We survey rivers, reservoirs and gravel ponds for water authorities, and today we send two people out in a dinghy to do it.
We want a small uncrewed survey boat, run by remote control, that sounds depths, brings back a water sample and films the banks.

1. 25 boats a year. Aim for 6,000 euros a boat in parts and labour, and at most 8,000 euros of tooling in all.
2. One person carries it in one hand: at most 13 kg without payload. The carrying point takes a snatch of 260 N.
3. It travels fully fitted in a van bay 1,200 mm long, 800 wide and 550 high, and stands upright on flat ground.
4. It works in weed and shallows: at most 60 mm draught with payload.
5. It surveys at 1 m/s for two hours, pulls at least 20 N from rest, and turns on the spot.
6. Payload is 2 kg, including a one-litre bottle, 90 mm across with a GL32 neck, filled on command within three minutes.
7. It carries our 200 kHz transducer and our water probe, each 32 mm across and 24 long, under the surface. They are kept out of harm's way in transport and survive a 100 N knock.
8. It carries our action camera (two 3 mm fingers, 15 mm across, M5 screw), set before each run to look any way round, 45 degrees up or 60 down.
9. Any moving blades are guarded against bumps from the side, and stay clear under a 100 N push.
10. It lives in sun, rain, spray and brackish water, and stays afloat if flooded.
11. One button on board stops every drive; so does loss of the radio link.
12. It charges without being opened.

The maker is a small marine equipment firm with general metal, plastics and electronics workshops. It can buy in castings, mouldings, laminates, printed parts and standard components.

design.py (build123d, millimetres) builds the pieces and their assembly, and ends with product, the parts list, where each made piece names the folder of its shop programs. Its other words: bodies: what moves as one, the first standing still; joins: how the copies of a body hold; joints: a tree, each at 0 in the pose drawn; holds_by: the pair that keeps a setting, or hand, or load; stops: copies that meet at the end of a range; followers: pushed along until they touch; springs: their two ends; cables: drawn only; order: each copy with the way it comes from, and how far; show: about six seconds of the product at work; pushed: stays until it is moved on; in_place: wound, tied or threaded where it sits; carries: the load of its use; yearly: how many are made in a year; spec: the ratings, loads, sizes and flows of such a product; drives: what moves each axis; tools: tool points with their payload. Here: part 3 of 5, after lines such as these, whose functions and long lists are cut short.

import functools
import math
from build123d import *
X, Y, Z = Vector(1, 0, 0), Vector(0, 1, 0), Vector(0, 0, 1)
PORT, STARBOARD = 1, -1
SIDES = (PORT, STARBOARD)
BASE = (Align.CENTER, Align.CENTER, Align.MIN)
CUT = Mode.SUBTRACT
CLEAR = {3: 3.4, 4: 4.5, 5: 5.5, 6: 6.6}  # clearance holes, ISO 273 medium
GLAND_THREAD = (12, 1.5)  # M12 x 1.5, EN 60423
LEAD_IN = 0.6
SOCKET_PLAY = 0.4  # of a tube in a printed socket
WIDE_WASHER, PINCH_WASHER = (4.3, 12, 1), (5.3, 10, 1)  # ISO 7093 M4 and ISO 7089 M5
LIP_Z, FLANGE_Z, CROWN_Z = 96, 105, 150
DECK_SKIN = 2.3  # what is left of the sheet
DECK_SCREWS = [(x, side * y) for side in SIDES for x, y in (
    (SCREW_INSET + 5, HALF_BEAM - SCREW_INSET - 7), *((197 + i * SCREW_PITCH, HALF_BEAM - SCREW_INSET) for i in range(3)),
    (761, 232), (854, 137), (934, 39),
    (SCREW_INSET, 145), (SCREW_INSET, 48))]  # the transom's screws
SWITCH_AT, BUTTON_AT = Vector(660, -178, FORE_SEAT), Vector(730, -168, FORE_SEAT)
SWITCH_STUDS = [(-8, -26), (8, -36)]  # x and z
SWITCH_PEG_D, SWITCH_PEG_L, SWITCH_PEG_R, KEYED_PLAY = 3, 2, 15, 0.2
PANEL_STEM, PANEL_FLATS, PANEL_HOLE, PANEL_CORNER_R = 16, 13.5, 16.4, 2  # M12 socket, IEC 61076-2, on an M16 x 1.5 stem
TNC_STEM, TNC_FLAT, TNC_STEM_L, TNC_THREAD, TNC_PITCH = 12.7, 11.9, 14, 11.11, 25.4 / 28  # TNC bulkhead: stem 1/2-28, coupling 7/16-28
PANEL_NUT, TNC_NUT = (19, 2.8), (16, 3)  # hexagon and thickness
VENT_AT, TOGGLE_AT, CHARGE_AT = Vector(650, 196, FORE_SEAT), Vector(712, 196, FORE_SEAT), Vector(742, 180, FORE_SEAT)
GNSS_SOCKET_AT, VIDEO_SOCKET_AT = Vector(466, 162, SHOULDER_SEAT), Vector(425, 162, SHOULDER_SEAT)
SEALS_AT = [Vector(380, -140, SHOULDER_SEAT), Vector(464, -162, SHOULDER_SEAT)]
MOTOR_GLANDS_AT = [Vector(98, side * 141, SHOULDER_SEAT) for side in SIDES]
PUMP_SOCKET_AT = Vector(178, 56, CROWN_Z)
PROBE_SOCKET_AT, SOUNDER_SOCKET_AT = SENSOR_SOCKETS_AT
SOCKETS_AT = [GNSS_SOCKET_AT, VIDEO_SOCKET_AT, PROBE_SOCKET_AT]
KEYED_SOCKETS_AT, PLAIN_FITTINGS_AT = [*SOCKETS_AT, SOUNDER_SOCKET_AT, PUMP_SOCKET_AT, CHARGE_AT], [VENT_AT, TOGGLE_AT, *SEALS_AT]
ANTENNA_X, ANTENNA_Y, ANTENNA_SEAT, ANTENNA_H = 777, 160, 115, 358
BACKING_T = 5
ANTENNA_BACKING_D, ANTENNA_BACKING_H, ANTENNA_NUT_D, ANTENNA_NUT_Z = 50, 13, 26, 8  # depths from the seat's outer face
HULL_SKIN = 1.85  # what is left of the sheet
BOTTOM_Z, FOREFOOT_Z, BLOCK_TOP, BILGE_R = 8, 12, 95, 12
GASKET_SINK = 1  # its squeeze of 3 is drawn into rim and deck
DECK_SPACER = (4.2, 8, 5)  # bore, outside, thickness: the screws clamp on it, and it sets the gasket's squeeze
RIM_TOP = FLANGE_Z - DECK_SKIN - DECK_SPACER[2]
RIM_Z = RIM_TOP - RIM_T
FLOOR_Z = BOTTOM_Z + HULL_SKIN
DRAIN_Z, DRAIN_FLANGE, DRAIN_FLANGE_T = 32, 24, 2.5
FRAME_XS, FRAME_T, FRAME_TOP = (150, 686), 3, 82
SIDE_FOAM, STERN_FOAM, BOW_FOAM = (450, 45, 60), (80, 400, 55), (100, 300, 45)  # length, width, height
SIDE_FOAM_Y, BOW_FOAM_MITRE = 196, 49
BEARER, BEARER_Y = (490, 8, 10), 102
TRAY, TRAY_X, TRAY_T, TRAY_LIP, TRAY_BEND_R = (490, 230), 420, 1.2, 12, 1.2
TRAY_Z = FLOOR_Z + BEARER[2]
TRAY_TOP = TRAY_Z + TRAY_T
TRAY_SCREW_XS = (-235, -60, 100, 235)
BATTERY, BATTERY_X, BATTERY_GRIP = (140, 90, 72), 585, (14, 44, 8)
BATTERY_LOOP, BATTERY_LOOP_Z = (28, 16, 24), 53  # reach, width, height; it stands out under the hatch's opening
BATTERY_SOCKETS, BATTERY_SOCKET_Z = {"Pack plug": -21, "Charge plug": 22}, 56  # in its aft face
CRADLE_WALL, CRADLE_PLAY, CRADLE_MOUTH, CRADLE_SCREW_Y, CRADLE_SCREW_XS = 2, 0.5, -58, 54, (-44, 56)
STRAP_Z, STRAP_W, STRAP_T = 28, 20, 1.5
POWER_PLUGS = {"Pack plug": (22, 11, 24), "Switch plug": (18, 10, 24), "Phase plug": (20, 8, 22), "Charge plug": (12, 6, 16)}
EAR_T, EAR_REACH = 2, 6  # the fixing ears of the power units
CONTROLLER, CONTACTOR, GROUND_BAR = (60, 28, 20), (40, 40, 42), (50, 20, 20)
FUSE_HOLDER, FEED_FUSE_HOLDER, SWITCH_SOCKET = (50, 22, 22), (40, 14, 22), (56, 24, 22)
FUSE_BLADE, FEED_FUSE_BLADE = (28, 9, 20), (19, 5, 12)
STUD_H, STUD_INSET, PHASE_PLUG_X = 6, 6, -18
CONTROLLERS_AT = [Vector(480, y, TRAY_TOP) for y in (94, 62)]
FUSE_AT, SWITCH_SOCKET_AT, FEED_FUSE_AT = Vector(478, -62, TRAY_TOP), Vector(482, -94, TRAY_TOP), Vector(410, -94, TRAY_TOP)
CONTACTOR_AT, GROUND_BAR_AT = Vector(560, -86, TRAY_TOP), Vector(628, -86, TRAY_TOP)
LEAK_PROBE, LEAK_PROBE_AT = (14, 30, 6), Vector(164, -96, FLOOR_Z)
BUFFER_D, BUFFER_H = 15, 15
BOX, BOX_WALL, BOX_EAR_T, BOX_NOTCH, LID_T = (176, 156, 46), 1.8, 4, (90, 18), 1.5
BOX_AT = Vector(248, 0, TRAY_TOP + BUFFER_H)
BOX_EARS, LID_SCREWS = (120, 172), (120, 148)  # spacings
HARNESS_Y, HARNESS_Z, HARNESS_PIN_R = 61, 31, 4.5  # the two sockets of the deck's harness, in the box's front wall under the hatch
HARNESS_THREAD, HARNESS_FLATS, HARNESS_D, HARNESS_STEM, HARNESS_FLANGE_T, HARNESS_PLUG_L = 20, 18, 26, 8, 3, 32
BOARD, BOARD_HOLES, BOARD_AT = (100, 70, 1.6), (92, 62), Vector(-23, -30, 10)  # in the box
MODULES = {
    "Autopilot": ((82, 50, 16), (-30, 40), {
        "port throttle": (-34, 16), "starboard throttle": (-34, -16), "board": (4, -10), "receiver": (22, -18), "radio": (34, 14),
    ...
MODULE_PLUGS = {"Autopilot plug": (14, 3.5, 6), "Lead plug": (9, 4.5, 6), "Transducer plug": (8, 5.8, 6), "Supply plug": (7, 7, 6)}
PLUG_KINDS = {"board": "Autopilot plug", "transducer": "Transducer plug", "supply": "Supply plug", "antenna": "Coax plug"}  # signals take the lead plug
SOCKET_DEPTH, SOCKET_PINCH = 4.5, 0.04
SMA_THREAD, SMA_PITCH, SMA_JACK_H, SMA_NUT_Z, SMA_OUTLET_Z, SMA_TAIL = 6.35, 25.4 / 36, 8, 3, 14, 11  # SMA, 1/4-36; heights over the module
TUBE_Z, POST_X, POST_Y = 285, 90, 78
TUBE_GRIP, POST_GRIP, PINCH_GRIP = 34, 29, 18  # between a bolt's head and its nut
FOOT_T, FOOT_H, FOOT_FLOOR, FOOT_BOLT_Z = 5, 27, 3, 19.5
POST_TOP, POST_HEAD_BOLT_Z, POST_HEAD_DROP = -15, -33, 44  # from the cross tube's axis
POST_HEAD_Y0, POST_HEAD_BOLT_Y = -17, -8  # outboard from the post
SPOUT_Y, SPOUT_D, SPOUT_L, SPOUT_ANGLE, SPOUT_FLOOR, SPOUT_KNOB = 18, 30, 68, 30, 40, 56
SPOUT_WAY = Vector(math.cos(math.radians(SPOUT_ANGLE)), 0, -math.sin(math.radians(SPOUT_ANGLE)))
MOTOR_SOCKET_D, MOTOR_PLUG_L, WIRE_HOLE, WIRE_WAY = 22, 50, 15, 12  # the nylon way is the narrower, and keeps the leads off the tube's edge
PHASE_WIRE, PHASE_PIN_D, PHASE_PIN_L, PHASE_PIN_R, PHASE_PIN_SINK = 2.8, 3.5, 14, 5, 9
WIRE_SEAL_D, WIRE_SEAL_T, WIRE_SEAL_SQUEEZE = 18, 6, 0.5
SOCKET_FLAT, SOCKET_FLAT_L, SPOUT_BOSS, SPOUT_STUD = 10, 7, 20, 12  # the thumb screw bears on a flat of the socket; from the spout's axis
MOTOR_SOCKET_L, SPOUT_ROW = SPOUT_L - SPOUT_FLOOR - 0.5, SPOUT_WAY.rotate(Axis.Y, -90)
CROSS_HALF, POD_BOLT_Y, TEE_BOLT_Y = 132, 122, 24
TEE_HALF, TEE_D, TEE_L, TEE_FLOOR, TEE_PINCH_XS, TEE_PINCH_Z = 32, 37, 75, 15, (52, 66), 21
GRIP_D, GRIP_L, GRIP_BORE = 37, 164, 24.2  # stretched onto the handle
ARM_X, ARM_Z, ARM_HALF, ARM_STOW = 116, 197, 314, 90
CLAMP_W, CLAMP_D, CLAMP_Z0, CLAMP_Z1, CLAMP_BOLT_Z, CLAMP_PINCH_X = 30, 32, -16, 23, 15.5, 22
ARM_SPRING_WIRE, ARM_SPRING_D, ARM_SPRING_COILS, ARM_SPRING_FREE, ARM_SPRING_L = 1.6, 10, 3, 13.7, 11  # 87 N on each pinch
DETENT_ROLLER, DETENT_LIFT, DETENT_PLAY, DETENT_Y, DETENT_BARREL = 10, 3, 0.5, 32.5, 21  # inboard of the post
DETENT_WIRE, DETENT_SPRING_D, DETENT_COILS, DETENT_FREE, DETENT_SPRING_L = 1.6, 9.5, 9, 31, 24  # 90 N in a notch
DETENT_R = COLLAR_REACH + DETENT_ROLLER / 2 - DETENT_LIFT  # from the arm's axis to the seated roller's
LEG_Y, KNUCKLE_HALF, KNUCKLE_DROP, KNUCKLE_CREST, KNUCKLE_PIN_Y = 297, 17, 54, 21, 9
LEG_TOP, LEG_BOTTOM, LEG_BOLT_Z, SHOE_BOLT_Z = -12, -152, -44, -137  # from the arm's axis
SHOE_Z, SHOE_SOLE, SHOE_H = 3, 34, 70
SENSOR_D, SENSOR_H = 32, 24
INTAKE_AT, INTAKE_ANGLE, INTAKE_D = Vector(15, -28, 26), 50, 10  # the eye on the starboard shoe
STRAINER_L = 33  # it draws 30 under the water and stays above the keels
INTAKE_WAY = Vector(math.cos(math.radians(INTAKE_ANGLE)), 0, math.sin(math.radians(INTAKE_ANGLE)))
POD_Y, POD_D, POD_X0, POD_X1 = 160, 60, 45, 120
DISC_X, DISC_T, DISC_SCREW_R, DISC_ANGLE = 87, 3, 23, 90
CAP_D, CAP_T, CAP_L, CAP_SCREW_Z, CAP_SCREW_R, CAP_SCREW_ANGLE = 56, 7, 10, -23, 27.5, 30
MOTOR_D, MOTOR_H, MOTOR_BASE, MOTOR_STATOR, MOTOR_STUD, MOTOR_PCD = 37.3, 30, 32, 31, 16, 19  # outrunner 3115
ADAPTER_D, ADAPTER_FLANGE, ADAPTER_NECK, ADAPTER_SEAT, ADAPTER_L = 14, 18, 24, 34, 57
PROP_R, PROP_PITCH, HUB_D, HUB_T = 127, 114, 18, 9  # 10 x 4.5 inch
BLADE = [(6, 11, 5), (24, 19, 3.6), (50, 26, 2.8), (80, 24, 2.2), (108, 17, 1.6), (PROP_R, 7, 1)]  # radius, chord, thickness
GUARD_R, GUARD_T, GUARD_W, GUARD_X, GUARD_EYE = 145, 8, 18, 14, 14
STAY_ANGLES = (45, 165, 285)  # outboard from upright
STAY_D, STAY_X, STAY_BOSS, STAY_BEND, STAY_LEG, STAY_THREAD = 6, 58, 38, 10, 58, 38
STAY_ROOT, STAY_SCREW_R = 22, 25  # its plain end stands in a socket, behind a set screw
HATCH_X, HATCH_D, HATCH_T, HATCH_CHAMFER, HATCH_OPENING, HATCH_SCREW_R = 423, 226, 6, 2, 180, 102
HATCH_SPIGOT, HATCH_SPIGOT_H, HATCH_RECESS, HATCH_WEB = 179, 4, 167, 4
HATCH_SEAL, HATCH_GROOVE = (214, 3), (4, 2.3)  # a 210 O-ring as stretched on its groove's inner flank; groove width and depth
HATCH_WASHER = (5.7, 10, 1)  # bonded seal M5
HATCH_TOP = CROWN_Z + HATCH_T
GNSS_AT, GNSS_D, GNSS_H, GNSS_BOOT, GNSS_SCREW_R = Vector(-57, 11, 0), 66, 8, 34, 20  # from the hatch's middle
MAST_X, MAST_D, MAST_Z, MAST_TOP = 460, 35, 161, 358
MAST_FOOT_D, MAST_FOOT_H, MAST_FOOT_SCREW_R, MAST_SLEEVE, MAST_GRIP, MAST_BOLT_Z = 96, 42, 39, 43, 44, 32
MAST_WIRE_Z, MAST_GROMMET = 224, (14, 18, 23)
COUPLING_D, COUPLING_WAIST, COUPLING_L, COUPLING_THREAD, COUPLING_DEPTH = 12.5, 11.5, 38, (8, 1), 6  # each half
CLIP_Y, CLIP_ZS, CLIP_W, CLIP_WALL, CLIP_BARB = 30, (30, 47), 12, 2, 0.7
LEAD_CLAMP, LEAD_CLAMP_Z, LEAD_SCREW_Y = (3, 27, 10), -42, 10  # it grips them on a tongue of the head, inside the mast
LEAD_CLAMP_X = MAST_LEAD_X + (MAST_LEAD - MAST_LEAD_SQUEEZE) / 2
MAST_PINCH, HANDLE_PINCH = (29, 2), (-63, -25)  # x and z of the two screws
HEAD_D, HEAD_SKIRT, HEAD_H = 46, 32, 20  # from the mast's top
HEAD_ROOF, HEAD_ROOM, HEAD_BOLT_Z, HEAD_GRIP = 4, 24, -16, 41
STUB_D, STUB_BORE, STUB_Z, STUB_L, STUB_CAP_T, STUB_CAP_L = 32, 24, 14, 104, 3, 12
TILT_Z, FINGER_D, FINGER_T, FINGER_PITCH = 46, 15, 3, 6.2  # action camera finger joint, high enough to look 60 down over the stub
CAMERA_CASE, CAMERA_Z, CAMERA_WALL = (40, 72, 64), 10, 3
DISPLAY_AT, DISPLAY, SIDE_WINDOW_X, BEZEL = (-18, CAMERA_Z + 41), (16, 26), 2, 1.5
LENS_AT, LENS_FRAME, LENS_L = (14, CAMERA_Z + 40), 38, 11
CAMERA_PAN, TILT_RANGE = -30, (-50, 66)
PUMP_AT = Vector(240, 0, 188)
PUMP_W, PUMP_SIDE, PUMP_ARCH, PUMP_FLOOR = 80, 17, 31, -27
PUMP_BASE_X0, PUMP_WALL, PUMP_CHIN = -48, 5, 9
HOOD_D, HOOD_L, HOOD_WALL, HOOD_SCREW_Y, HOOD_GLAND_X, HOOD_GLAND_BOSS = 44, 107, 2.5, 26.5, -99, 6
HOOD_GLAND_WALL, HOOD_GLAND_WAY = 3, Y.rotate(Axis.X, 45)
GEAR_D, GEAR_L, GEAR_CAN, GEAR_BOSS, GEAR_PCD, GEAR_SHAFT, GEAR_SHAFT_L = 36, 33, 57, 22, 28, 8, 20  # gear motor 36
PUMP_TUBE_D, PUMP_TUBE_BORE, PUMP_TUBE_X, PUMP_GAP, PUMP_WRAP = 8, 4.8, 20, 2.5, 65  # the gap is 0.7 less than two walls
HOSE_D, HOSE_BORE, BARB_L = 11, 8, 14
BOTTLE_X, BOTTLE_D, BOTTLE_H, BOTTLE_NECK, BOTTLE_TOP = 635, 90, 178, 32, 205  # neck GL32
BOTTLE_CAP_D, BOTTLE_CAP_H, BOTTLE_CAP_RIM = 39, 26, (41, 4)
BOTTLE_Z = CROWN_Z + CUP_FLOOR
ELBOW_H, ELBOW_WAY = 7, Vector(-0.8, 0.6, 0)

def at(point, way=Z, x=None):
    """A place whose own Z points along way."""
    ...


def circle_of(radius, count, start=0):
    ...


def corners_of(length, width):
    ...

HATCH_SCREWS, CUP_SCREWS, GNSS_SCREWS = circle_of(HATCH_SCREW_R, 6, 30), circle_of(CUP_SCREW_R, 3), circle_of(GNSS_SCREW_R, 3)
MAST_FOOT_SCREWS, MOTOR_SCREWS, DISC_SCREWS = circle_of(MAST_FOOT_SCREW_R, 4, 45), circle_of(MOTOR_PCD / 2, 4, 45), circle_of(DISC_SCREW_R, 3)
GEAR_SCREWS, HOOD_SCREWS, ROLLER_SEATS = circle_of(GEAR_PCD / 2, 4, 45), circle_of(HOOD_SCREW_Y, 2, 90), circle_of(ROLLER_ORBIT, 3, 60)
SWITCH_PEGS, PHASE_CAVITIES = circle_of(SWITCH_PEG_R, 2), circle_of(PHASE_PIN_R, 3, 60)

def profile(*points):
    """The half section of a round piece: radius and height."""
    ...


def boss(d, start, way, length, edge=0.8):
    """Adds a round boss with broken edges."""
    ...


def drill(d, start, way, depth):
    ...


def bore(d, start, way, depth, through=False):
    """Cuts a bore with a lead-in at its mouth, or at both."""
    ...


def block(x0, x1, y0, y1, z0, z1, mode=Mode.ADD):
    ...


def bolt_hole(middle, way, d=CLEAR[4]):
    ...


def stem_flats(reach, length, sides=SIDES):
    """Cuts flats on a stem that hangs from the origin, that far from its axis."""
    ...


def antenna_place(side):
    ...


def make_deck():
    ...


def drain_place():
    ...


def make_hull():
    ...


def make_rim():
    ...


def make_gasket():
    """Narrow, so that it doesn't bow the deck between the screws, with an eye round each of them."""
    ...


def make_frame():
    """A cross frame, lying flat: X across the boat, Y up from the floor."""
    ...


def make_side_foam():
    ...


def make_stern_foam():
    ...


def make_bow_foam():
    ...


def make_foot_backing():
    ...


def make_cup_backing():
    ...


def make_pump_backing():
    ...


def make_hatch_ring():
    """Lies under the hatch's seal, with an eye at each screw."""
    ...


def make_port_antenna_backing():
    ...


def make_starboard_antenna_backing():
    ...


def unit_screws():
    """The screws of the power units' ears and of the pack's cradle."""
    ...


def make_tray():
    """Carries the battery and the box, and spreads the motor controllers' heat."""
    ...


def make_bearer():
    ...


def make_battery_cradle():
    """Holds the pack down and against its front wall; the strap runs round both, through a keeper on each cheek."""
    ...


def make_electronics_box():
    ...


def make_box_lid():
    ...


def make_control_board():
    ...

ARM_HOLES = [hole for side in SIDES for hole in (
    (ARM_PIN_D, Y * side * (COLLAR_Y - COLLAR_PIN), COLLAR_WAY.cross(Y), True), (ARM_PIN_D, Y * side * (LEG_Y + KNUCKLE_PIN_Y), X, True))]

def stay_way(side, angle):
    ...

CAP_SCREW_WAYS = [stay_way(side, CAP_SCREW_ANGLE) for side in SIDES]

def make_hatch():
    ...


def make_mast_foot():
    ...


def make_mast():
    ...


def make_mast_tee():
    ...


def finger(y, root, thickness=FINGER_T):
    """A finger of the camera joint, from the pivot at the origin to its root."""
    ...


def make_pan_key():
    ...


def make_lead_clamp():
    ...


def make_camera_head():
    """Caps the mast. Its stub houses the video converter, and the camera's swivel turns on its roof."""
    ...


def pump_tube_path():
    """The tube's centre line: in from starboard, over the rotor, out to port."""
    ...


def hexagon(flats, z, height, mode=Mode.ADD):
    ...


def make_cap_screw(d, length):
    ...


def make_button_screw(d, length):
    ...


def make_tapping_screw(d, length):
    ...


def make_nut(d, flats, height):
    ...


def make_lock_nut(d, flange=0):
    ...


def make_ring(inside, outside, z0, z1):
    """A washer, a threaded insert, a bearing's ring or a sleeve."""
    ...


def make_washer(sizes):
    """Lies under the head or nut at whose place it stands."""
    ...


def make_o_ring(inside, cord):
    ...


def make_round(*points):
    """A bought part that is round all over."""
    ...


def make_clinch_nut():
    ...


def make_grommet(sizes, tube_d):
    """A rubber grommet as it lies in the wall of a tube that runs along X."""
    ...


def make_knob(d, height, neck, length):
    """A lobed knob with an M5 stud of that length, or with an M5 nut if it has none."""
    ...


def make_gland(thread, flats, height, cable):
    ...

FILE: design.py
def make_motor_bell():
    r, magnets = MOTOR_D / 2, MOTOR_STATOR / 2 + 0.25
    with BuildPart() as bell:
        revolve(profile((0, 0.5), (2.48, 0.5), (2.48, MOTOR_H - 2.5), (magnets, MOTOR_H - 2.5),
                        (magnets, 4.5), (r, 4.5), (r, MOTOR_H - 1.6), (r - 0.6, MOTOR_H - 1),
                        (7, MOTOR_H - 1), (7, MOTOR_H), (2.5, MOTOR_H), (2.5, MOTOR_H + MOTOR_STUD - 0.5),
                        (2, MOTOR_H + MOTOR_STUD), (0, MOTOR_H + MOTOR_STUD)), Axis.Z)
        for p in circle_of(11.5, 6):
            drill(7, p + Z * (MOTOR_H - 3), Z, 3)
    return bell.part


def make_propeller(hand):
    with BuildPart() as blade:
        for radius, chord, thickness in BLADE:
            pitch = min(math.degrees(math.atan(PROP_PITCH / (2 * math.pi * radius))), 30)
            with BuildSketch(Plane((radius, 0, HUB_T / 2), x_dir=Y, z_dir=X)):
                Ellipse(chord / 2, thickness / 2, rotation=hand * pitch)
        loft(ruled=True)
    with BuildPart() as propeller:
        boss(HUB_D, (0, 0, 0), Z, HUB_T, 0.5)
        with PolarLocations(0, 2):
            add(blade.part)
        drill(6.1, (0, 0, 0), Z, HUB_T)
    return propeller.part


def make_gearbox():
    with BuildPart() as gearbox:
        boss(GEAR_D, (0, 0, 0), -Z, GEAR_L, 0.4)
        Cylinder(GEAR_BOSS / 2 - 0.01, 2.5, align=BASE)
        for p in GEAR_SCREWS:
            drill(3, p, -Z, 7)
        drill(GEAR_SHAFT + 0.1, -Z * 7, Z, 10)
    return gearbox.part


def make_pump_motor():
    with BuildPart() as motor:
        boss(GEAR_D - 0.2, -Z * GEAR_L, -Z, GEAR_CAN, 1)
        boss(11, -Z * (GEAR_L + GEAR_CAN + 2), Z, 3, 0.4)
        for side in SIDES:
            block(side * 12 - 0.25, side * 12 + 0.25, -1.6, 1.6, -GEAR_L - GEAR_CAN - 6, -GEAR_L - GEAR_CAN + 1)
    return motor.part


def make_pump_shaft():
    with BuildPart() as shaft:
        boss(GEAR_SHAFT, -Z * 7, Z, GEAR_SHAFT_L + 7, 0.4)
        block(3, 5, -4, 4, 5, GEAR_SHAFT_L, CUT)
    return shaft.part


def make_pump_tube():
    with BuildPart() as hose:
        with BuildSketch(Plane((PUMP_TUBE_X, -PUMP_W / 2, 0), z_dir=Y)):
            Circle(PUMP_TUBE_D / 2)
            Circle(PUMP_TUBE_BORE / 2, mode=CUT)
        sweep(path=pump_tube_path())
    return hose.part


def barb(z):
    """The outline of a tail for the 8 mm hose, upward from z."""
    return [(4, z), (4, z + BARB_L - 6), (4.5, z + BARB_L - 6), (3.6, z + BARB_L)]


def make_hose_coupler():
    return make_round((1.8, -9), (2.3, -9), (2.55, -7), (2.55, 0), (HOSE_D / 2, 0), (HOSE_D / 2, 2), *barb(2), (2.5, 2 + BARB_L), (1.8, 0))


def make_strainer():
    r = INTAKE_D / 2
    with BuildPart() as strainer:
        revolve(profile((0, -STRAINER_L), (r - 1.5, -STRAINER_L), (r - 0.7, 1 - STRAINER_L), (r - 0.7, -11), (r, -11), (r, 6), (r + 1.5, 6), (r + 1.5, 8),
                        *barb(8), (2.5, 8 + BARB_L), (2.5, 6), (r - 1.7, 4), (r - 1.7, 2 - STRAINER_L), (0, 2 - STRAINER_L)), Axis.Z)
        for i, way in enumerate((X, Y, X, Y)):
            bolt_hole(Z * (3.5 + 2.5 * i - STRAINER_L), way, 2)
    return strainer.part


def make_bottle():
    r, neck = BOTTLE_D / 2, BOTTLE_NECK / 2
    with BuildPart() as bottle:
        for wall, mode in ((0, Mode.ADD), (1.2, CUT)):
            with BuildSketch(Plane.XZ) as outline:
                Polygon((0, wall), (r - wall, wall), (r - wall, BOTTLE_H - 7 - wall), (neck - 2 * wall, BOTTLE_H - wall),
                        (neck - 2 * wall, BOTTLE_TOP), (0, BOTTLE_TOP), align=None)
                fillet(outline.vertices().group_by(Axis.X)[-1], 10 - wall)
            revolve(axis=Axis.Z, mode=mode)
    return bottle.part


def make_bottle_cap():
    """From the bottle's mouth; vented, with a hole for the hose's elbow."""
    with BuildPart() as cap:
        boss(BOTTLE_CAP_D, Z * 3, -Z, BOTTLE_CAP_H + 1, 1.5)
        boss(BOTTLE_CAP_RIM[0], Z * 3, -Z, BOTTLE_CAP_RIM[1])
        drill(BOTTLE_NECK, (0, 0, 0), -Z, BOTTLE_CAP_H)
        drill(8, (0, 0, 0), Z, 3)
        drill(1.5, (10, 0, 0), Z, 3)
    return cap.part


def make_hose_elbow():
    with BuildPart() as elbow:
        boss(8, -Z * 12, Z, 13, 0.5)
        boss(13, (0, 0, 0), Z, ELBOW_H + 6, 1.5)
        add(make_round((0, 0), (4, 0), *barb(7), (0, 7 + BARB_L)).moved(at(Z * ELBOW_H, X)))
        drill(5, -Z * 12, Z, ELBOW_H + 14)
        drill(5, Z * ELBOW_H, X, 30)
    return elbow.part


def camera_block(inset, x0, x1, radius, mode=Mode.ADD):
    _, width, height = CAMERA_CASE
    with BuildSketch(Plane.YZ.offset(x0), mode=Mode.PRIVATE) as outline:
        with Locations((0, CAMERA_Z + height / 2)):
            RectangleRounded(width - 2 * inset, height - 2 * inset, radius)
    extrude(outline.sketch, amount=x1 - x0, mode=mode)


def make_camera_case():
    depth, width, height = CAMERA_CASE
    with BuildPart() as case:
        camera_block(0, 4 - depth / 2, depth / 2, 9)
        fillet(case.edges().group_by(Axis.X)[-1], 3)
        camera_block(CAMERA_WALL, 4 - depth / 2, depth / 2 - CAMERA_WALL, 6, CUT)
        for side in SIDES:
            add(finger(side * FINGER_PITCH / 2, CAMERA_Z + 1, FINGER_PITCH - FINGER_T))  # 3 thick, drawn filling the clamped slot
        boss(11, (2, 1 - width / 2, CAMERA_Z + 16), -Y, 5)  # buttons
        boss(11, (4, -19, CAMERA_Z + height - 1), Z, 5)
        boss(11, (depth / 2 - 1, -19, CAMERA_Z + 17), X, 5)
        for plane, middle in ((Plane.YZ.offset(depth / 2), DISPLAY_AT), (Plane.XZ.offset(width / 2), (SIDE_WINDOW_X, DISPLAY_AT[1]))):
            with BuildSketch(plane):  # raised frames round the display and the side window
                with Locations(middle):
                    RectangleRounded(*(size + 2 * BEZEL for size in DISPLAY), 2 * BEZEL)
                    RectangleRounded(*DISPLAY, BEZEL, mode=CUT)
            extrude(amount=1, both=True)
    return case.part

def make_camera_door():
    """The case's back door and the latch that reaches over its top."""
    depth, _, height = CAMERA_CASE
    with BuildPart() as door:
        camera_block(0, -depth / 2, 4 - depth / 2, 9)
        fillet(door.edges().group_by(Axis.X)[0], 2)
        with BuildSketch(Plane.XY.offset(CAMERA_Z + height)):
            with Locations((-1, 8)):
                RectangleRounded(depth - 4, 36, 4)
        extrude(amount=5)
        block(1 - depth / 2, 4 - depth / 2, -6, 22, CAMERA_Z + height - 3, CAMERA_Z + height + 1)
    return door.part


def make_camera():
    depth = CAMERA_CASE[0]
    with BuildPart() as camera:
        camera_block(CAMERA_WALL + 3, 4 - depth / 2, depth / 2 - CAMERA_WALL - 1, 4)
    return camera.part


def make_camera_front():
    front = CAMERA_CASE[0] / 2 - CAMERA_WALL
    with BuildPart() as plate:
        camera_block(CAMERA_WALL + 3, front - 1, front, 4)
        with Locations((front, *DISPLAY_AT)):
            Box(2, *DISPLAY, mode=CUT)
        drill(11, (front, -19, CAMERA_Z + 17), -X, 1)  # mode button
    return plate.part


def make_lens_port():
    with BuildPart() as port:
        with BuildSketch(Plane.YZ.offset(CAMERA_CASE[0] / 2)):
            with Locations(LENS_AT):
                RectangleRounded(LENS_FRAME, LENS_FRAME, 6)
        extrude(amount=LENS_L)
        with BuildSketch(Plane.YZ.offset(CAMERA_CASE[0] / 2 + LENS_L)):
            with Locations(LENS_AT):
                RectangleRounded(LENS_FRAME - 8, LENS_FRAME - 8, 4)
        extrude(amount=-2, mode=CUT)
    return port.part


def make_lens_glass():
    with BuildPart() as glass:
        with BuildSketch(Plane.YZ.offset(CAMERA_CASE[0] / 2 + LENS_L - 2)):
            with Locations(LENS_AT):
                RectangleRounded(LENS_FRAME - 8, LENS_FRAME - 8, 4)
        extrude(amount=1.5)
    return glass.part


def make_module(size):
    """A cased electronic module."""
    with BuildPart() as module:
        Box(*size, align=BASE)
        fillet(module.edges().filter_by(Axis.Z), min(size) / 6)
        chamfer(module.edges().group_by(Axis.Z)[-1], min(size) / 12)
    return module.part


def make_keyed_plug(size, pinch=0):
    """A plug with a key on one side; its socket is narrower by the pinch."""
    length, width, height = size
    with BuildPart() as plug:
        Box(length, width - pinch, height, align=BASE)
        block(length / 6, length / 3, 0, width / 2 + 1, 0, height)
    return plug.part


def plug_seat(name, mouth, way=Z):
    """Where a power plug stands in a socket that opens along way."""
    return at(Vector(mouth) - way * POWER_PLUGS[name][2] / 2, way, Y)


def power_socket(name, mouth, way=Z):
    add(make_keyed_plug(POWER_PLUGS[name], SOCKET_PINCH).moved(plug_seat(name, mouth, way)), mode=CUT)


def plug_kind(use):
    return PLUG_KINDS.get(use, "Lead plug")


def make_box_module(name):
    size, _, sockets = MODULES[name]
    with BuildPart() as module:
        add(make_module(size))
        for use, (x, y) in sockets.items():
            if use == "antenna":
                boss(SMA_THREAD, (x, y, size[2] - 1), Z, SMA_JACK_H + 1, 0.4)
            else:
                add(make_keyed_plug(MODULE_PLUGS[plug_kind(use)], SOCKET_PINCH).moved(Pos(x, y, size[2] - SOCKET_DEPTH)), mode=CUT)
    return module.part


def make_coax_plug():
    """An angled SMA plug, from the foot of its jack; the cable leaves along X."""
    with BuildPart() as plug:
        hexagon(8, SMA_NUT_Z, SMA_JACK_H)
        block(-3, 3, -3, 3, SMA_JACK_H, SMA_OUTLET_Z + 3)
        boss(4.5, Z * SMA_OUTLET_Z, X, SMA_TAIL, 0.3)
        drill(SMA_THREAD, (0, 0, 0), Z, SMA_JACK_H)
    return plug.part


def make_power_unit(size, studs=True, blade=None):
    """A power unit with a fixing ear and a stud at each end; a fuse's blade stands between the studs."""
    length, width, height = size
    with BuildPart() as unit:
        add(make_module((length, width, height - STUD_H * studs)))
        with BuildSketch():
            SlotCenterToCenter(length + 2 * EAR_REACH, 10)
            with Locations([(side * (length / 2 + EAR_REACH), 0) for side in SIDES]):
                Circle(CLEAR[3] / 2, mode=CUT)
        extrude(amount=EAR_T)
        for side in SIDES if studs else ():
            boss(6, (side * (length / 2 - STUD_INSET), 0, height - STUD_H - 1), Z, STUD_H + 1, 0.5)
        if blade:  # it pulls out upward, and is drawn as one with its holder
            with Locations((0, 0, height - STUD_H)):
                Box(*blade, align=BASE)
    return unit.part


def make_motor_controller():
    with BuildPart() as controller:
        add(make_power_unit(CONTROLLER, False))
        for y in range(-8, 9, 4):  # fins
            block(-8, 14, y - 1, y + 1, CONTROLLER[2] - 4, CONTROLLER[2], CUT)
        power_socket("Phase plug", (PHASE_PLUG_X, 0, CONTROLLER[2]))
    return controller.part


def make_switch_socket():
    with BuildPart() as socket:
        add(make_power_unit(SWITCH_SOCKET))
        power_socket("Switch plug", Z * (SWITCH_SOCKET[2] - STUD_H))
    return socket.part


def make_battery():
    length, _, height = BATTERY
    with BuildPart() as battery:
        add(make_module(BATTERY))
        with BuildSketch(Plane.XY.offset(height)):  # finger grip
            with Locations((22 - length / 2, 0)):
                RectangleRounded(*BATTERY_GRIP[:2], 4)
        extrude(amount=-BATTERY_GRIP[2], mode=CUT)
        for name, y in BATTERY_SOCKETS.items():
            power_socket(name, (-length / 2, y, BATTERY_SOCKET_Z), -X)
    return battery.part


def make_battery_loop():
    """The pull loop that is fast to the pack's aft face."""
    reach, width, height = BATTERY_LOOP
    with BuildPart() as loop:
        with BuildSketch(Plane.XZ):
            with Locations((-(BATTERY[0] + reach) / 2, BATTERY_LOOP_Z)):
                RectangleRounded(reach, height, 6)
                RectangleRounded(reach - 2 * STRAP_T, height - 2 * STRAP_T, 6 - STRAP_T, mode=CUT)
        extrude(amount=width / 2, both=True)
    return loop.part


def make_battery_strap():
    """Round the pack's aft face and the cradle's front."""
    length, width, _ = BATTERY
    with BuildPart() as strap:
        for grow, mode in ((STRAP_T, Mode.ADD), (0, CUT)):
            with BuildSketch(mode=Mode.PRIVATE) as loop:
                with Locations((CRADLE_WALL / 2, 0)):
                    Rectangle(length + CRADLE_WALL + 2 * grow, width + 2 * (CRADLE_PLAY + CRADLE_WALL + grow))
                fillet(loop.vertices().group_by(Axis.X)[0], length / 2 + CRADLE_MOUTH + grow)
            extrude(loop.sketch, amount=STRAP_W / 2, both=True, mode=mode)
    return strap.part


def make_harness_socket():
    r, rim = HARNESS_THREAD / 2, HARNESS_D / 2
    with BuildPart() as socket:
        add(make_round((0, -HARNESS_STEM), (r, -HARNESS_STEM), (r, 0), (rim, 0), (rim, HARNESS_FLANGE_T), (r, HARNESS_FLANGE_T), (r, 12), (0, 12)))
        stem_flats(HARNESS_FLATS / 2, HARNESS_STEM)
    return socket.part


def make_harness_plug():
    r, rim, depth = HARNESS_THREAD / 2, HARNESS_D / 2, 12 - HARNESS_FLANGE_T
    return make_round((r, 0), (rim, 0), (rim, 14), (rim - 2, 16), (rim - 2, HARNESS_PLUG_L), (0, HARNESS_PLUG_L), (0, depth), (r, depth))


def make_buffer():
    return make_round((0, -10), (2, -10), (2, 0), (BUFFER_D / 2, 0), (BUFFER_D / 2, BUFFER_H), (2, BUFFER_H), (2, BUFFER_H - 5), (0, BUFFER_H - 5))


def make_fitting(*above, below=10, bore_d=0, stem=GLAND_THREAD[0]):
    """A deck fitting on a threaded stem; above is its outline from the flange's rim to its top."""
    r = bore_d / 2
    return make_round((r, -below), (stem / 2, -below), (stem / 2, 0), *above, (r, above[-1][1]))


def make_deck_seal():
    return make_fitting((12, 0), (12, 2), (5, 5), (3.5, 9), bore_d=4.2)


def make_panel_socket():
    with BuildPart() as socket:
        add(make_fitting((10, 0), (10, 3), (6, 3), (6, 10), stem=PANEL_STEM))
        stem_flats(PANEL_FLATS / 2, 10)
    return socket.part


def coupling_half(*nose):
    """From the mating face to the cable; its waist lies between the coupling ring and the gland nut."""
    r, waist, (z0, z1) = COUPLING_D / 2, COUPLING_WAIST / 2, ((COUPLING_L - side * (CLIP_W + SOCKET_PLAY)) / 2 for side in SIDES)
    return make_round(*nose, (r - 0.5, 0), (r, 0.5), (r, z0), (waist, z0), (waist, z1), (r, z1), (r, COUPLING_L - 4), (r - 2, COUPLING_L), (0, COUPLING_L))


def make_coupling_socket():
    r = COUPLING_THREAD[0] / 2
    return coupling_half((0, COUPLING_DEPTH + 1), (r, COUPLING_DEPTH + 1), (r, 0))


def make_coupling_plug():
    r = COUPLING_THREAD[0] / 2
    return coupling_half((0, -COUPLING_DEPTH), (r, -COUPLING_DEPTH), (r, 0))


def make_socket_cap():
    return make_round((6, 0), (9.5, 0), (9.5, 8), (8, 10), (0, 10), (0, 7), (6, 7))


def make_straight_plug():
    return make_round((6, 0), (10, 0), (10, 14), (9, 16), (10, 18), (10, 34), (8, 40), (0, 40), (0, 7), (6, 7))


def make_plug_nut():
    return make_round((0, 40), (8, 40), (8, 45), (5, 48), (0, 48))


def make_angled_plug():
    with BuildPart() as plug:
        boss(19, (0, 0, 0), Z, 18, 2)
        boss(11, Z * 11, X, 24, 1.5)
        drill(12, (0, 0, 0), Z, 7)
    return plug.part


def make_vent():
    return make_fitting((11, 0), (11, 13), (6, 15), (6, 23), (4, 26))


def make_toggle_switch():
    return make_fitting((12, 0), (12, 4), (7, 5), (6, 12), (4, 18), below=20)


def make_drain_socket():
    return make_round((6, -9), (8, -9), (8, 0), (DRAIN_FLANGE / 2, 0), (DRAIN_FLANGE / 2, DRAIN_FLANGE_T - 1), (DRAIN_FLANGE / 2 - 1, DRAIN_FLANGE_T),
                      (6, DRAIN_FLANGE_T))


def make_drain_plug():
    with BuildPart() as plug:
        add(make_fitting((9, 0), (9, 3), (7, 4)))
        block(-7, 7, -1.5, 1.5, 3, 13)  # finger tab
    return plug.part


def make_antenna():
    r = TNC_THREAD / 2
    return make_round((r, 0), (7, 0), (7.5, 3), (7.5, 150), (9, 160), (9, 175), (8, 180), (8, 245), (4.5, 300),
                      (4, ANTENNA_H - 6), (2.5, ANTENNA_H - 3), (0, ANTENNA_H - 3), (0, 7), (r, 7))


def make_antenna_socket():
    r = TNC_THREAD / 2
    with BuildPart() as socket:
        add(make_fitting((8, 0), (8, 3), (r, 3), (r, 10), below=TNC_STEM_L, stem=TNC_STEM))
        stem_flats(TNC_FLAT - TNC_STEM / 2, TNC_STEM_L, [PORT])
    return socket.part


def make_stop_button():
    return make_round((0, -30), (9.5, -30), (9.5, 0), (12, 0), (11, 2), (7.6, 2), (7.6, 1), (7.2, 1), (7.2, 2), (0, 2))


def make_main_switch():
    """From the deck's underside; two studs point inboard."""
    with BuildPart() as switch:
        revolve(profile((0, -42), (18, -42), (18, 0), (11, 0), (11, DECK_SKIN + 5), (4, DECK_SKIN + 5), (4, 22), (0, 22)), Axis.Z)
        for x, z in SWITCH_STUDS:
            boss(6, (x, 10, z), Y, 12, 0.5)
        for p in SWITCH_PEGS:
            boss(SWITCH_PEG_D, p - Z, Z, SWITCH_PEG_L + 1, 0.3)
    return switch.part


def make_switch_bezel():
    return make_round((11, 0), (20, 0), (20, 3.5), (18.5, 5), (11, 5))


def make_switch_knob():
    with BuildPart() as knob:
        boss(28, (0, 0, 0), Z, 25, 2)
        with PolarLocations(15.5, 12):
            Cylinder(2.2, 50, mode=CUT)
        drill(8, (0, 0, 0), Z, 17 - DECK_SKIN)
    return knob.part


def make_gnss_antenna():
    with BuildPart() as puck:
        revolve(profile((0, 0), (GNSS_D / 2, 0), (GNSS_D / 2, 3), (GNSS_D / 2 - 5, GNSS_H - 1), (10, GNSS_H), (0, GNSS_H)), Axis.Z)
        for p in GNSS_SCREWS:
            drill(4, p, Z, 5.5)
    return puck.part


def make_gnss_boot():
    return make_round((0, GNSS_H), (8.5, GNSS_H), (8, GNSS_H + 14), (5, GNSS_H + GNSS_BOOT), (0, GNSS_H + GNSS_BOOT))


def make_motor_socket():
    r, length = MOTOR_SOCKET_D / 2, MOTOR_SOCKET_L
    with BuildPart() as socket:
        revolve(profile((0, -length), (r - LEAD_IN, -length), (r, LEAD_IN - length), (r, 0), (SPOUT_D / 2, 0), (SPOUT_D / 2, 4), (10, 4), (10, 14), (0, 14)),
                Axis.Z)
        bore(WIRE_SEAL_D, -Z * length, Z, WIRE_SEAL_T)
        for p in PHASE_CAVITIES:
            drill(PHASE_PIN_D - SOCKET_PINCH, p - Z * length, Z, PHASE_PIN_SINK + PHASE_PIN_L)
        with Locations((SOCKET_FLAT, 0, SPOUT_KNOB - SPOUT_L)):
            Box(r, 2 * r, SOCKET_FLAT_L, align=(Align.MIN, Align.CENTER, Align.CENTER), mode=CUT)
    return socket.part


def make_wire_seal():
    with BuildPart() as seal:
        boss(WIRE_SEAL_D + 2 * WIRE_SEAL_SQUEEZE, (0, 0, 0), Z, WIRE_SEAL_T)
        for p in PHASE_CAVITIES:  # 2.2 when free, drawn as the wires stretch them
            drill(PHASE_WIRE, p, Z, WIRE_SEAL_T)
    return seal.part


def make_motor_plug():
    return make_round((10, 0), (14.5, 0), (14.5, 20), (13, 21), (13, MOTOR_PLUG_L - 14), (0, MOTOR_PLUG_L - 14), (0, 10), (10, 10))


def make_motor_plug_nut():
    return make_round((0, MOTOR_PLUG_L - 14), (13, MOTOR_PLUG_L - 14), (13, MOTOR_PLUG_L - 9), (6, MOTOR_PLUG_L - 4), (0, MOTOR_PLUG_L - 4))


def make_grip():
    r = GRIP_D / 2
    return make_round((GRIP_BORE / 2, 0), (r - 4, 0), (r - 1, 3), (r, 9), (r, GRIP_L - 2), (r - 1, GRIP_L), (GRIP_BORE / 2, GRIP_L))


def make_sensor():
    return make_round((0, 0), (SENSOR_D / 2 - 1, 0), (SENSOR_D / 2, 1), (SENSOR_D / 2, SENSOR_H), (0, SENSOR_H))


# Places. A screw's or nut's own Z points to where it comes from.

def bolts(*joints):
    """The places of the bolts and of their nuts; a joint is its middle, the way its head faces, and its grip."""
    return [at(p + way * grip / 2, way) for p, way, grip in joints], [at(p - way * grip / 2, -way) for p, way, grip in joints]


def under(place, depth=DECK_SKIN):
    return place * Pos(0, 0, -depth) * Rot(180, 0, 0)


def on_post(side, z):
    return Vector(POST_X, side * POST_Y, z)


def on_leg(side, z=0):
    return Vector(ARM_X, side * LEG_Y, ARM_Z + z)


def on_pod(side, x):
    return Vector(x, side * POD_Y, TUBE_Z)


def on_spout(side, length):
    return on_post(side, TUBE_Z) + Y * side * SPOUT_Y + SPOUT_WAY * length


def module_at(name):
    return BOX_AT + (*MODULES[name][1], BOX_WALL)


def socket_at(name, use):
    size, _, sockets = MODULES[name]
    return module_at(name) + (*sockets[use], size[2] - (0 if use == "antenna" else SOCKET_DEPTH))


def motor_place(side, aft=0):
    return at(on_pod(side, DISC_X - aft), -X, stay_way(side, DISC_ANGLE))


HATCH_AT, MAST_AT, TEE_AT = Vector(HATCH_X, 0, CROWN_Z), Vector(MAST_X, 0, 0), Vector(POST_X, 0, TUBE_Z)
HEAD_AT, CAMERA_AT, MAST_TEE_AT = MAST_AT + Z * MAST_TOP, MAST_AT + Z * (MAST_TOP + TILT_Z), MAST_AT + Z * TUBE_Z
ARM_AT, CUP_AT, GNSS_PLACE = Vector(ARM_X, 0, ARM_Z), Vector(BOTTLE_X, 0, CROWN_Z), HATCH_AT + GNSS_AT + Z * HATCH_T
BACKING_DROP = Z * (DECK_SKIN + BACKING_T)
BATTERY_AT, BOARD_PLACE = Vector(BATTERY_X, 0, TRAY_TOP), BOX_AT + BOARD_AT
STUB_END = HEAD_AT + (-STUB_L, 0, STUB_Z)
BOTTLE_MOUTH = Vector(BOTTLE_X, 0, BOTTLE_Z + BOTTLE_TOP)
INTAKE_PLACE = Vector(ARM_X, -LEG_Y, SHOE_Z) + INTAKE_AT
ROTOR_PLACE, GEAR_PLACE = at(PUMP_AT, X, Z), at(PUMP_AT - X * PUMP_WALL, X, Z)
ROLLER_PLACES = [ROTOR_PLACE * Pos(p) for p in ROLLER_SEATS]
HOOD_GLAND_AT = PUMP_AT + X * HOOD_GLAND_X + HOOD_GLAND_WAY * (HOOD_D / 2 + HOOD_GLAND_BOSS)
PROP_SEAT = MOTOR_H + ADAPTER_SEAT

SHORT_BOLTS, SHORT_NUTS = bolts(*((on_post(side, z), Y * side, POST_GRIP)
                                  for z in (CROWN_Z + FOOT_BOLT_Z, ARM_Z + CLAMP_BOLT_Z, TUBE_Z + POST_HEAD_BOLT_Z) for side in SIDES))
LONG_BOLTS, LONG_NUTS = bolts(*((TEE_AT + Y * side * y, way, TUBE_GRIP)
                                for y, way in ((TEE_BOLT_Y, Z), (POST_Y + POST_HEAD_BOLT_Y, -X), (POD_BOLT_Y, Z)) for side in SIDES))
LEG_BOLTS, LEG_NUTS = bolts(*((on_leg(side, z), way, POST_GRIP) for side in SIDES for z, way in ((LEG_BOLT_Z, -X), (SHOE_BOLT_Z, Y * side))))
ARM_PINS = [at(ARM_AT + middle, way, way.cross(Y)) for _, middle, way, _ in ARM_HOLES]  # each slot lies in the line of the load
DETENT_AT = ARM_AT + (-DETENT_R, POST_Y - DETENT_Y, 0)
DETENT_SEATS = [DETENT_AT - X * (DETENT_ROLLER / 2 + length) for length in (0, DETENT_SPRING_L)]
(PINCH_BOLT,), (PINCH_NUT,) = bolts((MAST_TEE_AT + (HANDLE_PINCH[0], 0, HANDLE_PINCH[1]), -Y, PINCH_GRIP))
ARM_BOLTS, ARM_SEATS = bolts(*((ARM_AT + (CLAMP_PINCH_X, side * POST_Y, 0), Z, PINCH_GRIP) for side in SIDES))
PINCH_NUTS = [*(seat * Pos(0, 0, ARM_SPRING_L + 2 * PINCH_WASHER[2]) for seat in ARM_SEATS), PINCH_NUT]
TEE_BOLTS, TEE_NUTS = bolts(*((TEE_AT + (x, 0, TEE_PINCH_Z), -Y, PINCH_GRIP) for x in TEE_PINCH_XS))
(MAST_PINCH_BOLT,), (MAST_KNOB,) = bolts((MAST_TEE_AT + (MAST_PINCH[0], 0, MAST_PINCH[1]), -Y, PINCH_GRIP))
(HEAD_BOLT,), (HEAD_NUT,) = bolts((HEAD_AT + Z * HEAD_BOLT_Z, -Y, HEAD_GRIP))
(MAST_BOLT,), (MAST_NUT,) = bolts((MAST_AT + Z * (HATCH_TOP + MAST_BOLT_Z), X, MAST_GRIP))
MAST_FOOT_BOLTS, MAST_FOOT_NUTS = bolts(*((MAST_AT + p + Z * (HATCH_TOP + (FOOT_T - HATCH_WEB) / 2), Z, HATCH_WEB + FOOT_T) for p in MAST_FOOT_SCREWS))
STAY_PLACES = [at(on_pod(side, STAY_X) + stay_way(side, a) * STAY_ROOT, stay_way(side, a), X) for side in SIDES for a in STAY_ANGLES]
STAY_SCREWS = [at(on_pod(side, POD_X0) + stay_way(side, a) * STAY_SCREW_R, -X) for side in SIDES for a in STAY_ANGLES]
CAP_SCREWS = [at(on_pod(side, POD_X1 + CAP_SCREW_Z) + way * CAP_SCREW_R, way) for side in SIDES for way in CAP_SCREW_WAYS]
STAY_ENDS = [on_pod(side, GUARD_X) + stay_way(side, a) * GUARD_R for side in SIDES for a in STAY_ANGLES]
SMALL_GLANDS = [at(HOOD_GLAND_AT, HOOD_GLAND_WAY), at(STUB_END - X * STUB_CAP_T, -X)]
ANTENNA_NUTS = [under(antenna_place(side), ANTENNA_NUT_Z) for side in SIDES]
COUPLINGS_AT = [MAST_AT + (-COUPLING_L / 2, CLIP_Y, HATCH_TOP + z) for z in CLIP_ZS]  # their mating faces
LEAD_CLAMP_PLACE = at(HEAD_AT + (LEAD_CLAMP_X, 0, LEAD_CLAMP_Z), X, Z)
SWIVEL_PLACE = Pos(HEAD_AT) * Rot(0, 0, CAMERA_PAN)
CAMERA_PLACE = SWIVEL_PLACE * Pos(0, 0, TILT_Z)
SWIVEL_FOOT, TILT_AXIS = HEAD_AT + Z * (HEAD_H - HEAD_ROOF), Y.rotate(Axis.Z, CAMERA_PAN)
MODULE_SOCKETS = {kind: [(name, use) for name, (_, _, sockets) in MODULES.items() for use in sockets if plug_kind(use) == kind] for kind in MODULE_PLUGS}
COAX_MODULES = ("Radio", "Receiver")
VIDEO_PLUG_WAY, SENSOR_PLUG_WAYS = Vector(0.6, -0.8, 0), [X.rotate(Axis.Z, side * 30) for side in SIDES]
HARNESS_AT = [BOX_AT + (BOX[0] / 2, side * HARNESS_Y, HARNESS_Z) for side in SIDES]
PACK_PLUG, CHARGE_PLUG = (plug_seat(name, BATTERY_AT + (-BATTERY[0] / 2, y, BATTERY_SOCKET_Z), -X) for name, y in BATTERY_SOCKETS.items())
SWITCH_PLUG = plug_seat("Switch plug", SWITCH_SOCKET_AT + Z * (SWITCH_SOCKET[2] - STUD_H))
PHASE_PLUGS = [plug_seat("Phase plug", p + (PHASE_PLUG_X, 0, CONTROLLER[2])) for p in CONTROLLERS_AT]
SOCKET_BACKS = [at(on_spout(side, SPOUT_L - MOTOR_SOCKET_L), SPOUT_WAY, Y * side) for side in SIDES]
BARBS = {"Strainer-1": at(INTAKE_PLACE + INTAKE_WAY * 8, INTAKE_WAY, -Y),
         "Hose elbow-1": at(BOTTLE_MOUTH + Z * (3 + ELBOW_H) + ELBOW_WAY * 7, ELBOW_WAY, Z.cross(ELBOW_WAY)),
         **{f"Hose coupler-{i}": at(PUMP_AT + (PUMP_TUBE_X, side * (PUMP_W / 2 + 2), 0), Y * side, -Z) for i, side in enumerate(SIDES, 1)}}

if __name__ == "__main__":
    short_screw, cup_screw, lock_nut_4, lock_nut_5 = make_button_screw(4, 8), make_button_screw(4, 10), make_lock_nut(4), make_lock_nut(5)
    insert_3, insert_4, insert_5 = make_ring(3, 4, -6, 0), make_ring(4, 5, -6, 0), make_ring(5, 6, -8, 0)
    plate_screw, cross_bolt, fitting_nut = make_button_screw(4, 12), make_cap_screw(4, 35), make_nut(12, 17, 5)
    small_tapper, tray_screw = make_tapping_screw(2.9, 9.5), make_tapping_screw(3.5, 9.5)
    wide_washer, panel_socket = make_washer(WIDE_WASHER), make_panel_socket()
    assembly = Compound(children=[
        Location() * make_hull(),  # Hull-1
        drain_place() * make_drain_socket(),  # Drain socket-1
        drain_place() * Pos(0, 0, DRAIN_FLANGE_T) * make_drain_plug(),  # Drain plug-1
        under(drain_place(), HULL_SKIN) * make_nut(16, 22, 5),  # Drain nut-1
        *[at((x, 0, FLOOR_Z), X, Y) * make_frame() for x in FRAME_XS],  # Frame
        *[Pos(FRAME_XS[0] + 10 + SIDE_FOAM[0] / 2, side * SIDE_FOAM_Y, FLOOR_Z) * make_side_foam() for side in SIDES],  # Side foam
        Pos(FRAME_XS[0] - STERN_FOAM[0] / 2, 0, FLOOR_Z) * make_stern_foam(),  # Stern foam-1
        Pos(FRAME_XS[1] + FRAME_T + BOW_FOAM[0] / 2, 0, FOREFOOT_Z + HULL_SKIN) * make_bow_foam(),  # Bow foam-1
        *[Pos(TRAY_X, side * BEARER_Y, FLOOR_Z) * make_bearer() for side in SIDES],  # Bearer
        Pos(LEAK_PROBE_AT) * make_module(LEAK_PROBE),  # Leak probe-1
        Pos(0, 0, RIM_Z) * make_rim(),  # Rim-1
        *[Pos(x, y, RIM_TOP) * insert_4 for x, y in DECK_SCREWS],  # Rim insert
        Pos(0, 0, RIM_TOP - GASKET_SINK) * make_gasket(),  # Gasket-1
        *[Pos(x, y, RIM_TOP) * make_ring(*DECK_SPACER[:2], 0, DECK_SPACER[2]) for x, y in DECK_SCREWS],  # Deck spacer

        Pos(TRAY_X, 0, TRAY_Z) * make_tray(),  # Tray-1
        *[Pos(TRAY_X + x, side * BEARER_Y, TRAY_TOP) * tray_screw for x in TRAY_SCREW_XS for side in SIDES],  # Tray screw
        *[Pos(p) * make_motor_controller() for p in CONTROLLERS_AT],  # Motor controller
        *[place * make_keyed_plug(POWER_PLUGS["Phase plug"]) for place in PHASE_PLUGS],  # Phase plug
        Pos(CONTACTOR_AT) * make_power_unit(CONTACTOR),  # Contactor-1
        Pos(GROUND_BAR_AT) * make_power_unit(GROUND_BAR),  # Ground bar-1
        Pos(FUSE_AT) * make_power_unit(FUSE_HOLDER, blade=FUSE_BLADE),  # Fuse-1
        Pos(FEED_FUSE_AT) * make_power_unit(FEED_FUSE_HOLDER, blade=FEED_FUSE_BLADE),  # Feed fuse-1
        Pos(SWITCH_SOCKET_AT) * make_switch_socket(),  # Switch socket-1
        SWITCH_PLUG * make_keyed_plug(POWER_PLUGS["Switch plug"]),  # Switch plug-1
        *[at(p - Z * TRAY_T, -Z) * make_clinch_nut() for p in unit_screws()],  # Unit nut
        *[Pos(p + Z * EAR_T) * make_button_screw(3, 6) for p in unit_screws()],  # Unit screw
        Pos(BATTERY_AT) * make_battery_cradle(),  # Battery cradle-1
        Pos(BATTERY_AT) * make_battery(),  # Battery-1

        Pos(BATTERY_AT) * make_battery_loop(),  # Battery loop-1
        Pos(BATTERY_AT + Z * STRAP_Z) * make_battery_strap(),  # Battery strap-1
        PACK_PLUG * make_keyed_plug(POWER_PLUGS["Pack plug"]),  # Pack plug-1
        CHARGE_PLUG * make_keyed_plug(POWER_PLUGS["Charge plug"]),  # Charge plug-1
        *[Pos(BOX_AT + p - Z * BUFFER_H) * make_buffer() for p in corners_of(*BOX_EARS)],  # Buffer
        *[at(BOX_AT + p - Z * (BUFFER_H + TRAY_T), -Z) * lock_nut_4 for p in corners_of(*BOX_EARS)],  # Buffer nut
        Pos(BOX_AT) * make_electronics_box(),  # Electronics box-1
        *[Pos(BOX_AT + p + Z * BOX_EAR_T) * short_screw for p in corners_of(*BOX_EARS)],  # Box screw
        Pos(BOARD_PLACE) * make_control_board(),  # Control board-1
        *[Pos(BOARD_PLACE + p + Z * BOARD[2]) * small_tapper for p in corners_of(*BOARD_HOLES)],  # Board screw
        Pos(module_at("Autopilot")) * make_box_module("Autopilot"),  # Autopilot-1
        Pos(module_at("Receiver")) * make_box_module("Receiver"),  # Receiver-1
        Pos(module_at("Radio")) * make_box_module("Radio"),  # Radio-1
        Pos(module_at("Sounder module")) * make_box_module("Sounder module"),  # Sounder module-1
        *[Pos(socket_at(*socket)) * make_keyed_plug(MODULE_PLUGS["Lead plug"]) for socket in MODULE_SOCKETS["Lead plug"]],  # Lead plug
        *[Pos(socket_at(*socket)) * make_keyed_plug(MODULE_PLUGS["Supply plug"]) for socket in MODULE_SOCKETS["Supply plug"]],  # Supply plug
        *[Pos(socket_at(*socket)) * make_keyed_plug(MODULE_PLUGS["Autopilot plug"]) for socket in MODULE_SOCKETS["Autopilot plug"]],  # Autopilot plug
        *[Pos(socket_at(*socket)) * make_keyed_plug(MODULE_PLUGS["Transducer plug"]) for socket in MODULE_SOCKETS["Transducer plug"]],  # Transducer plug
        *[Pos(socket_at(name, "antenna")) * make_coax_plug() for name in COAX_MODULES],  # Coax plug
        *[at(p, X, Y) * make_harness_socket() for p in HARNESS_AT],  # Harness socket
        *[at(p - X * BOX_WALL, -X, Z) * make_nut(HARNESS_THREAD, 23, 3) for p in HARNESS_AT],  # Harness nut
        *[at(p + X * HARNESS_FLANGE_T, X) * make_harness_plug() for p in HARNESS_AT],  # Harness plug
        Pos(BOX_AT + Z * BOX[2]) * make_box_lid(),  # Box lid-1
        *[Pos(BOX_AT + p + Z * (BOX[2] + LID_T)) * small_tapper for p in corners_of(*LID_SCREWS)],  # Lid screw

        Location() * make_deck(),  # Deck-1
        *[Pos(x, y, FLANGE_Z) * plate_screw for x, y in DECK_SCREWS],  # Deck screw
        *[Pos(on_post(side, CROWN_Z) - BACKING_DROP) * make_foot_backing() for side in SIDES],  # Foot backing
        Pos(Vector(PUMP_AT.X, 0, CROWN_Z) - BACKING_DROP) * make_pump_backing(),  # Pump backing-1
        Pos(CUP_AT - BACKING_DROP) * make_cup_backing(),  # Cup backing-1
        Pos(HATCH_AT - BACKING_DROP) * make_hatch_ring(),  # Hatch ring-1
        antenna_place(PORT) * make_port_antenna_backing(),  # Port antenna backing-1
        antenna_place(STARBOARD) * make_starboard_antenna_backing(),  # Starboard antenna backing-1
        *[place * make_gland(12, 15, 22, 6) for place in SMALL_GLANDS],  # Small gland
        *[Pos(p) * make_gland(16, 19, 25, 8.2) for p in MOTOR_GLANDS_AT],  # Motor gland
        *[under(at(p)) * make_nut(16, 22, 5) for p in MOTOR_GLANDS_AT],  # Motor gland nut
        *[Pos(p) * make_deck_seal() for p in SEALS_AT],  # Deck seal
        *[Pos(p) * panel_socket for p in SOCKETS_AT],  # Panel socket
        Pos(SOUNDER_SOCKET_AT) * panel_socket,  # Sounder socket-1
        Pos(PUMP_SOCKET_AT) * panel_socket,  # Pump socket-1
        Pos(CHARGE_AT) * panel_socket,  # Charge socket-1
        *[under(at(p)) * make_nut(PANEL_STEM, *PANEL_NUT) for p in KEYED_SOCKETS_AT],  # Panel nut
        *[antenna_place(side) * make_antenna_socket() for side in SIDES],  # Antenna socket
        *[place * make_nut(TNC_STEM, *TNC_NUT) for place in ANTENNA_NUTS],  # Antenna nut
        Pos(VENT_AT) * make_vent(),  # Vent-1
        Pos(TOGGLE_AT) * make_toggle_switch(),  # Mode switch-1
        *[under(at(p)) * fitting_nut for p in PLAIN_FITTINGS_AT],  # Fitting nut
        Pos(BUTTON_AT) * make_stop_button(),  # Stop button-1
        under(at(BUTTON_AT)) * make_nut(19, 22, 3),  # Button nut-1
        Pos(SWITCH_AT - Z * DECK_SKIN) * make_main_switch(),  # Main switch-1
        Pos(SWITCH_AT) * make_switch_bezel(),  # Switch bezel-1
        Pos(SWITCH_AT + Z * 5) * make_switch_knob(),  # Switch knob-1
        Pos(CHARGE_AT + Z * 3) * make_socket_cap(),  # Socket cap-1
        Pos(GNSS_SOCKET_AT + Z * 3) * make_straight_plug(),  # Satellite plug-1
        Pos(GNSS_SOCKET_AT + Z * 3) * make_plug_nut(),  # Satellite plug nut-1
        Pos(PUMP_SOCKET_AT + Z * 3) * make_straight_plug(),  # Pump plug-1
        at(VIDEO_SOCKET_AT + Z * 3, Z, VIDEO_PLUG_WAY) * make_angled_plug(),  # Video plug-1
        at(PROBE_SOCKET_AT + Z * 3, Z, SENSOR_PLUG_WAYS[0]) * make_angled_plug(),  # Sensor plug-1
        at(SOUNDER_SOCKET_AT + Z * 3, Z, SENSOR_PLUG_WAYS[1]) * make_angled_plug(),  # Sounder plug-1
        *[antenna_place(side) * Pos(0, 0, 3) * make_antenna() for side in SIDES],  # Antenna

        Pos(HATCH_AT) * make_hatch(),  # Hatch-1
        Pos(HATCH_AT + Z * (HATCH_GROOVE[1] - HATCH_SEAL[1] / 2)) * make_o_ring(*HATCH_SEAL),  # Hatch seal-1
        *[Pos(HATCH_AT + p + Z * HATCH_T) * make_ring(*HATCH_WASHER[:2], 0, HATCH_WASHER[2]) for p in HATCH_SCREWS],  # Hatch washer
        *[Pos(HATCH_AT + p + Z * (HATCH_T + HATCH_WASHER[2])) * make_button_screw(5, 16) for p in HATCH_SCREWS],  # Hatch screw
        Pos(GNSS_PLACE) * make_gnss_antenna(),  # Satellite antenna-1
        Pos(GNSS_PLACE) * make_gnss_boot(),  # Satellite antenna boot-1
        *[at(GNSS_PLACE + p - Z * HATCH_WEB, -Z) * short_screw for p in GNSS_SCREWS],  # Satellite screw
        Pos(MAST_AT + Z * HATCH_TOP) * make_mast_foot(),  # Mast foot-1
        *[place * make_button_screw(4, 16) for place in MAST_FOOT_BOLTS],  # Mast foot bolt
        *[place * lock_nut_4 for place in MAST_FOOT_NUTS],  # Mast foot nut
        Pos(MAST_AT + Z * MAST_Z) * make_mast(),  # Mast-1
        at(MAST_AT + Z * MAST_WIRE_Z, Y, Z) * make_grommet(MAST_GROMMET, MAST_D),  # Mast grommet-1
        MAST_BOLT * make_cap_screw(4, 50),  # Mast bolt-1
        MAST_NUT * lock_nut_4,  # Mast nut-1
        *[place * wide_washer for place in (MAST_BOLT, MAST_NUT)],  # Mast washer
        *[at(p, X) * make_coupling_socket() for p in COUPLINGS_AT],  # Coupling socket
        *[at(p, -X) * make_coupling_plug() for p in COUPLINGS_AT],  # Coupling plug
        Pos(MAST_TEE_AT) * make_mast_tee(),  # Mast tee-1
        MAST_PINCH_BOLT * make_cap_screw(5, 30),  # Mast pinch bolt-1
        MAST_KNOB * make_knob(22, 8, 6, 0),  # Mast knob-1
        Pos(HEAD_AT) * make_camera_head(),  # Camera head-1
        HEAD_BOLT * make_cap_screw(4, 50),  # Head bolt-1
        HEAD_NUT * lock_nut_4,  # Head nut-1
        *[place * wide_washer for place in (HEAD_BOLT, HEAD_NUT)],  # Head washer
        LEAD_CLAMP_PLACE * make_lead_clamp(),  # Lead clamp-1
        *[LEAD_CLAMP_PLACE * Pos(0, side * LEAD_SCREW_Y, LEAD_CLAMP[0]) * small_tapper for side in SIDES],  # Lead clamp screw
        Pos(HEAD_AT) * make_pan_key(),  # Pan key-1
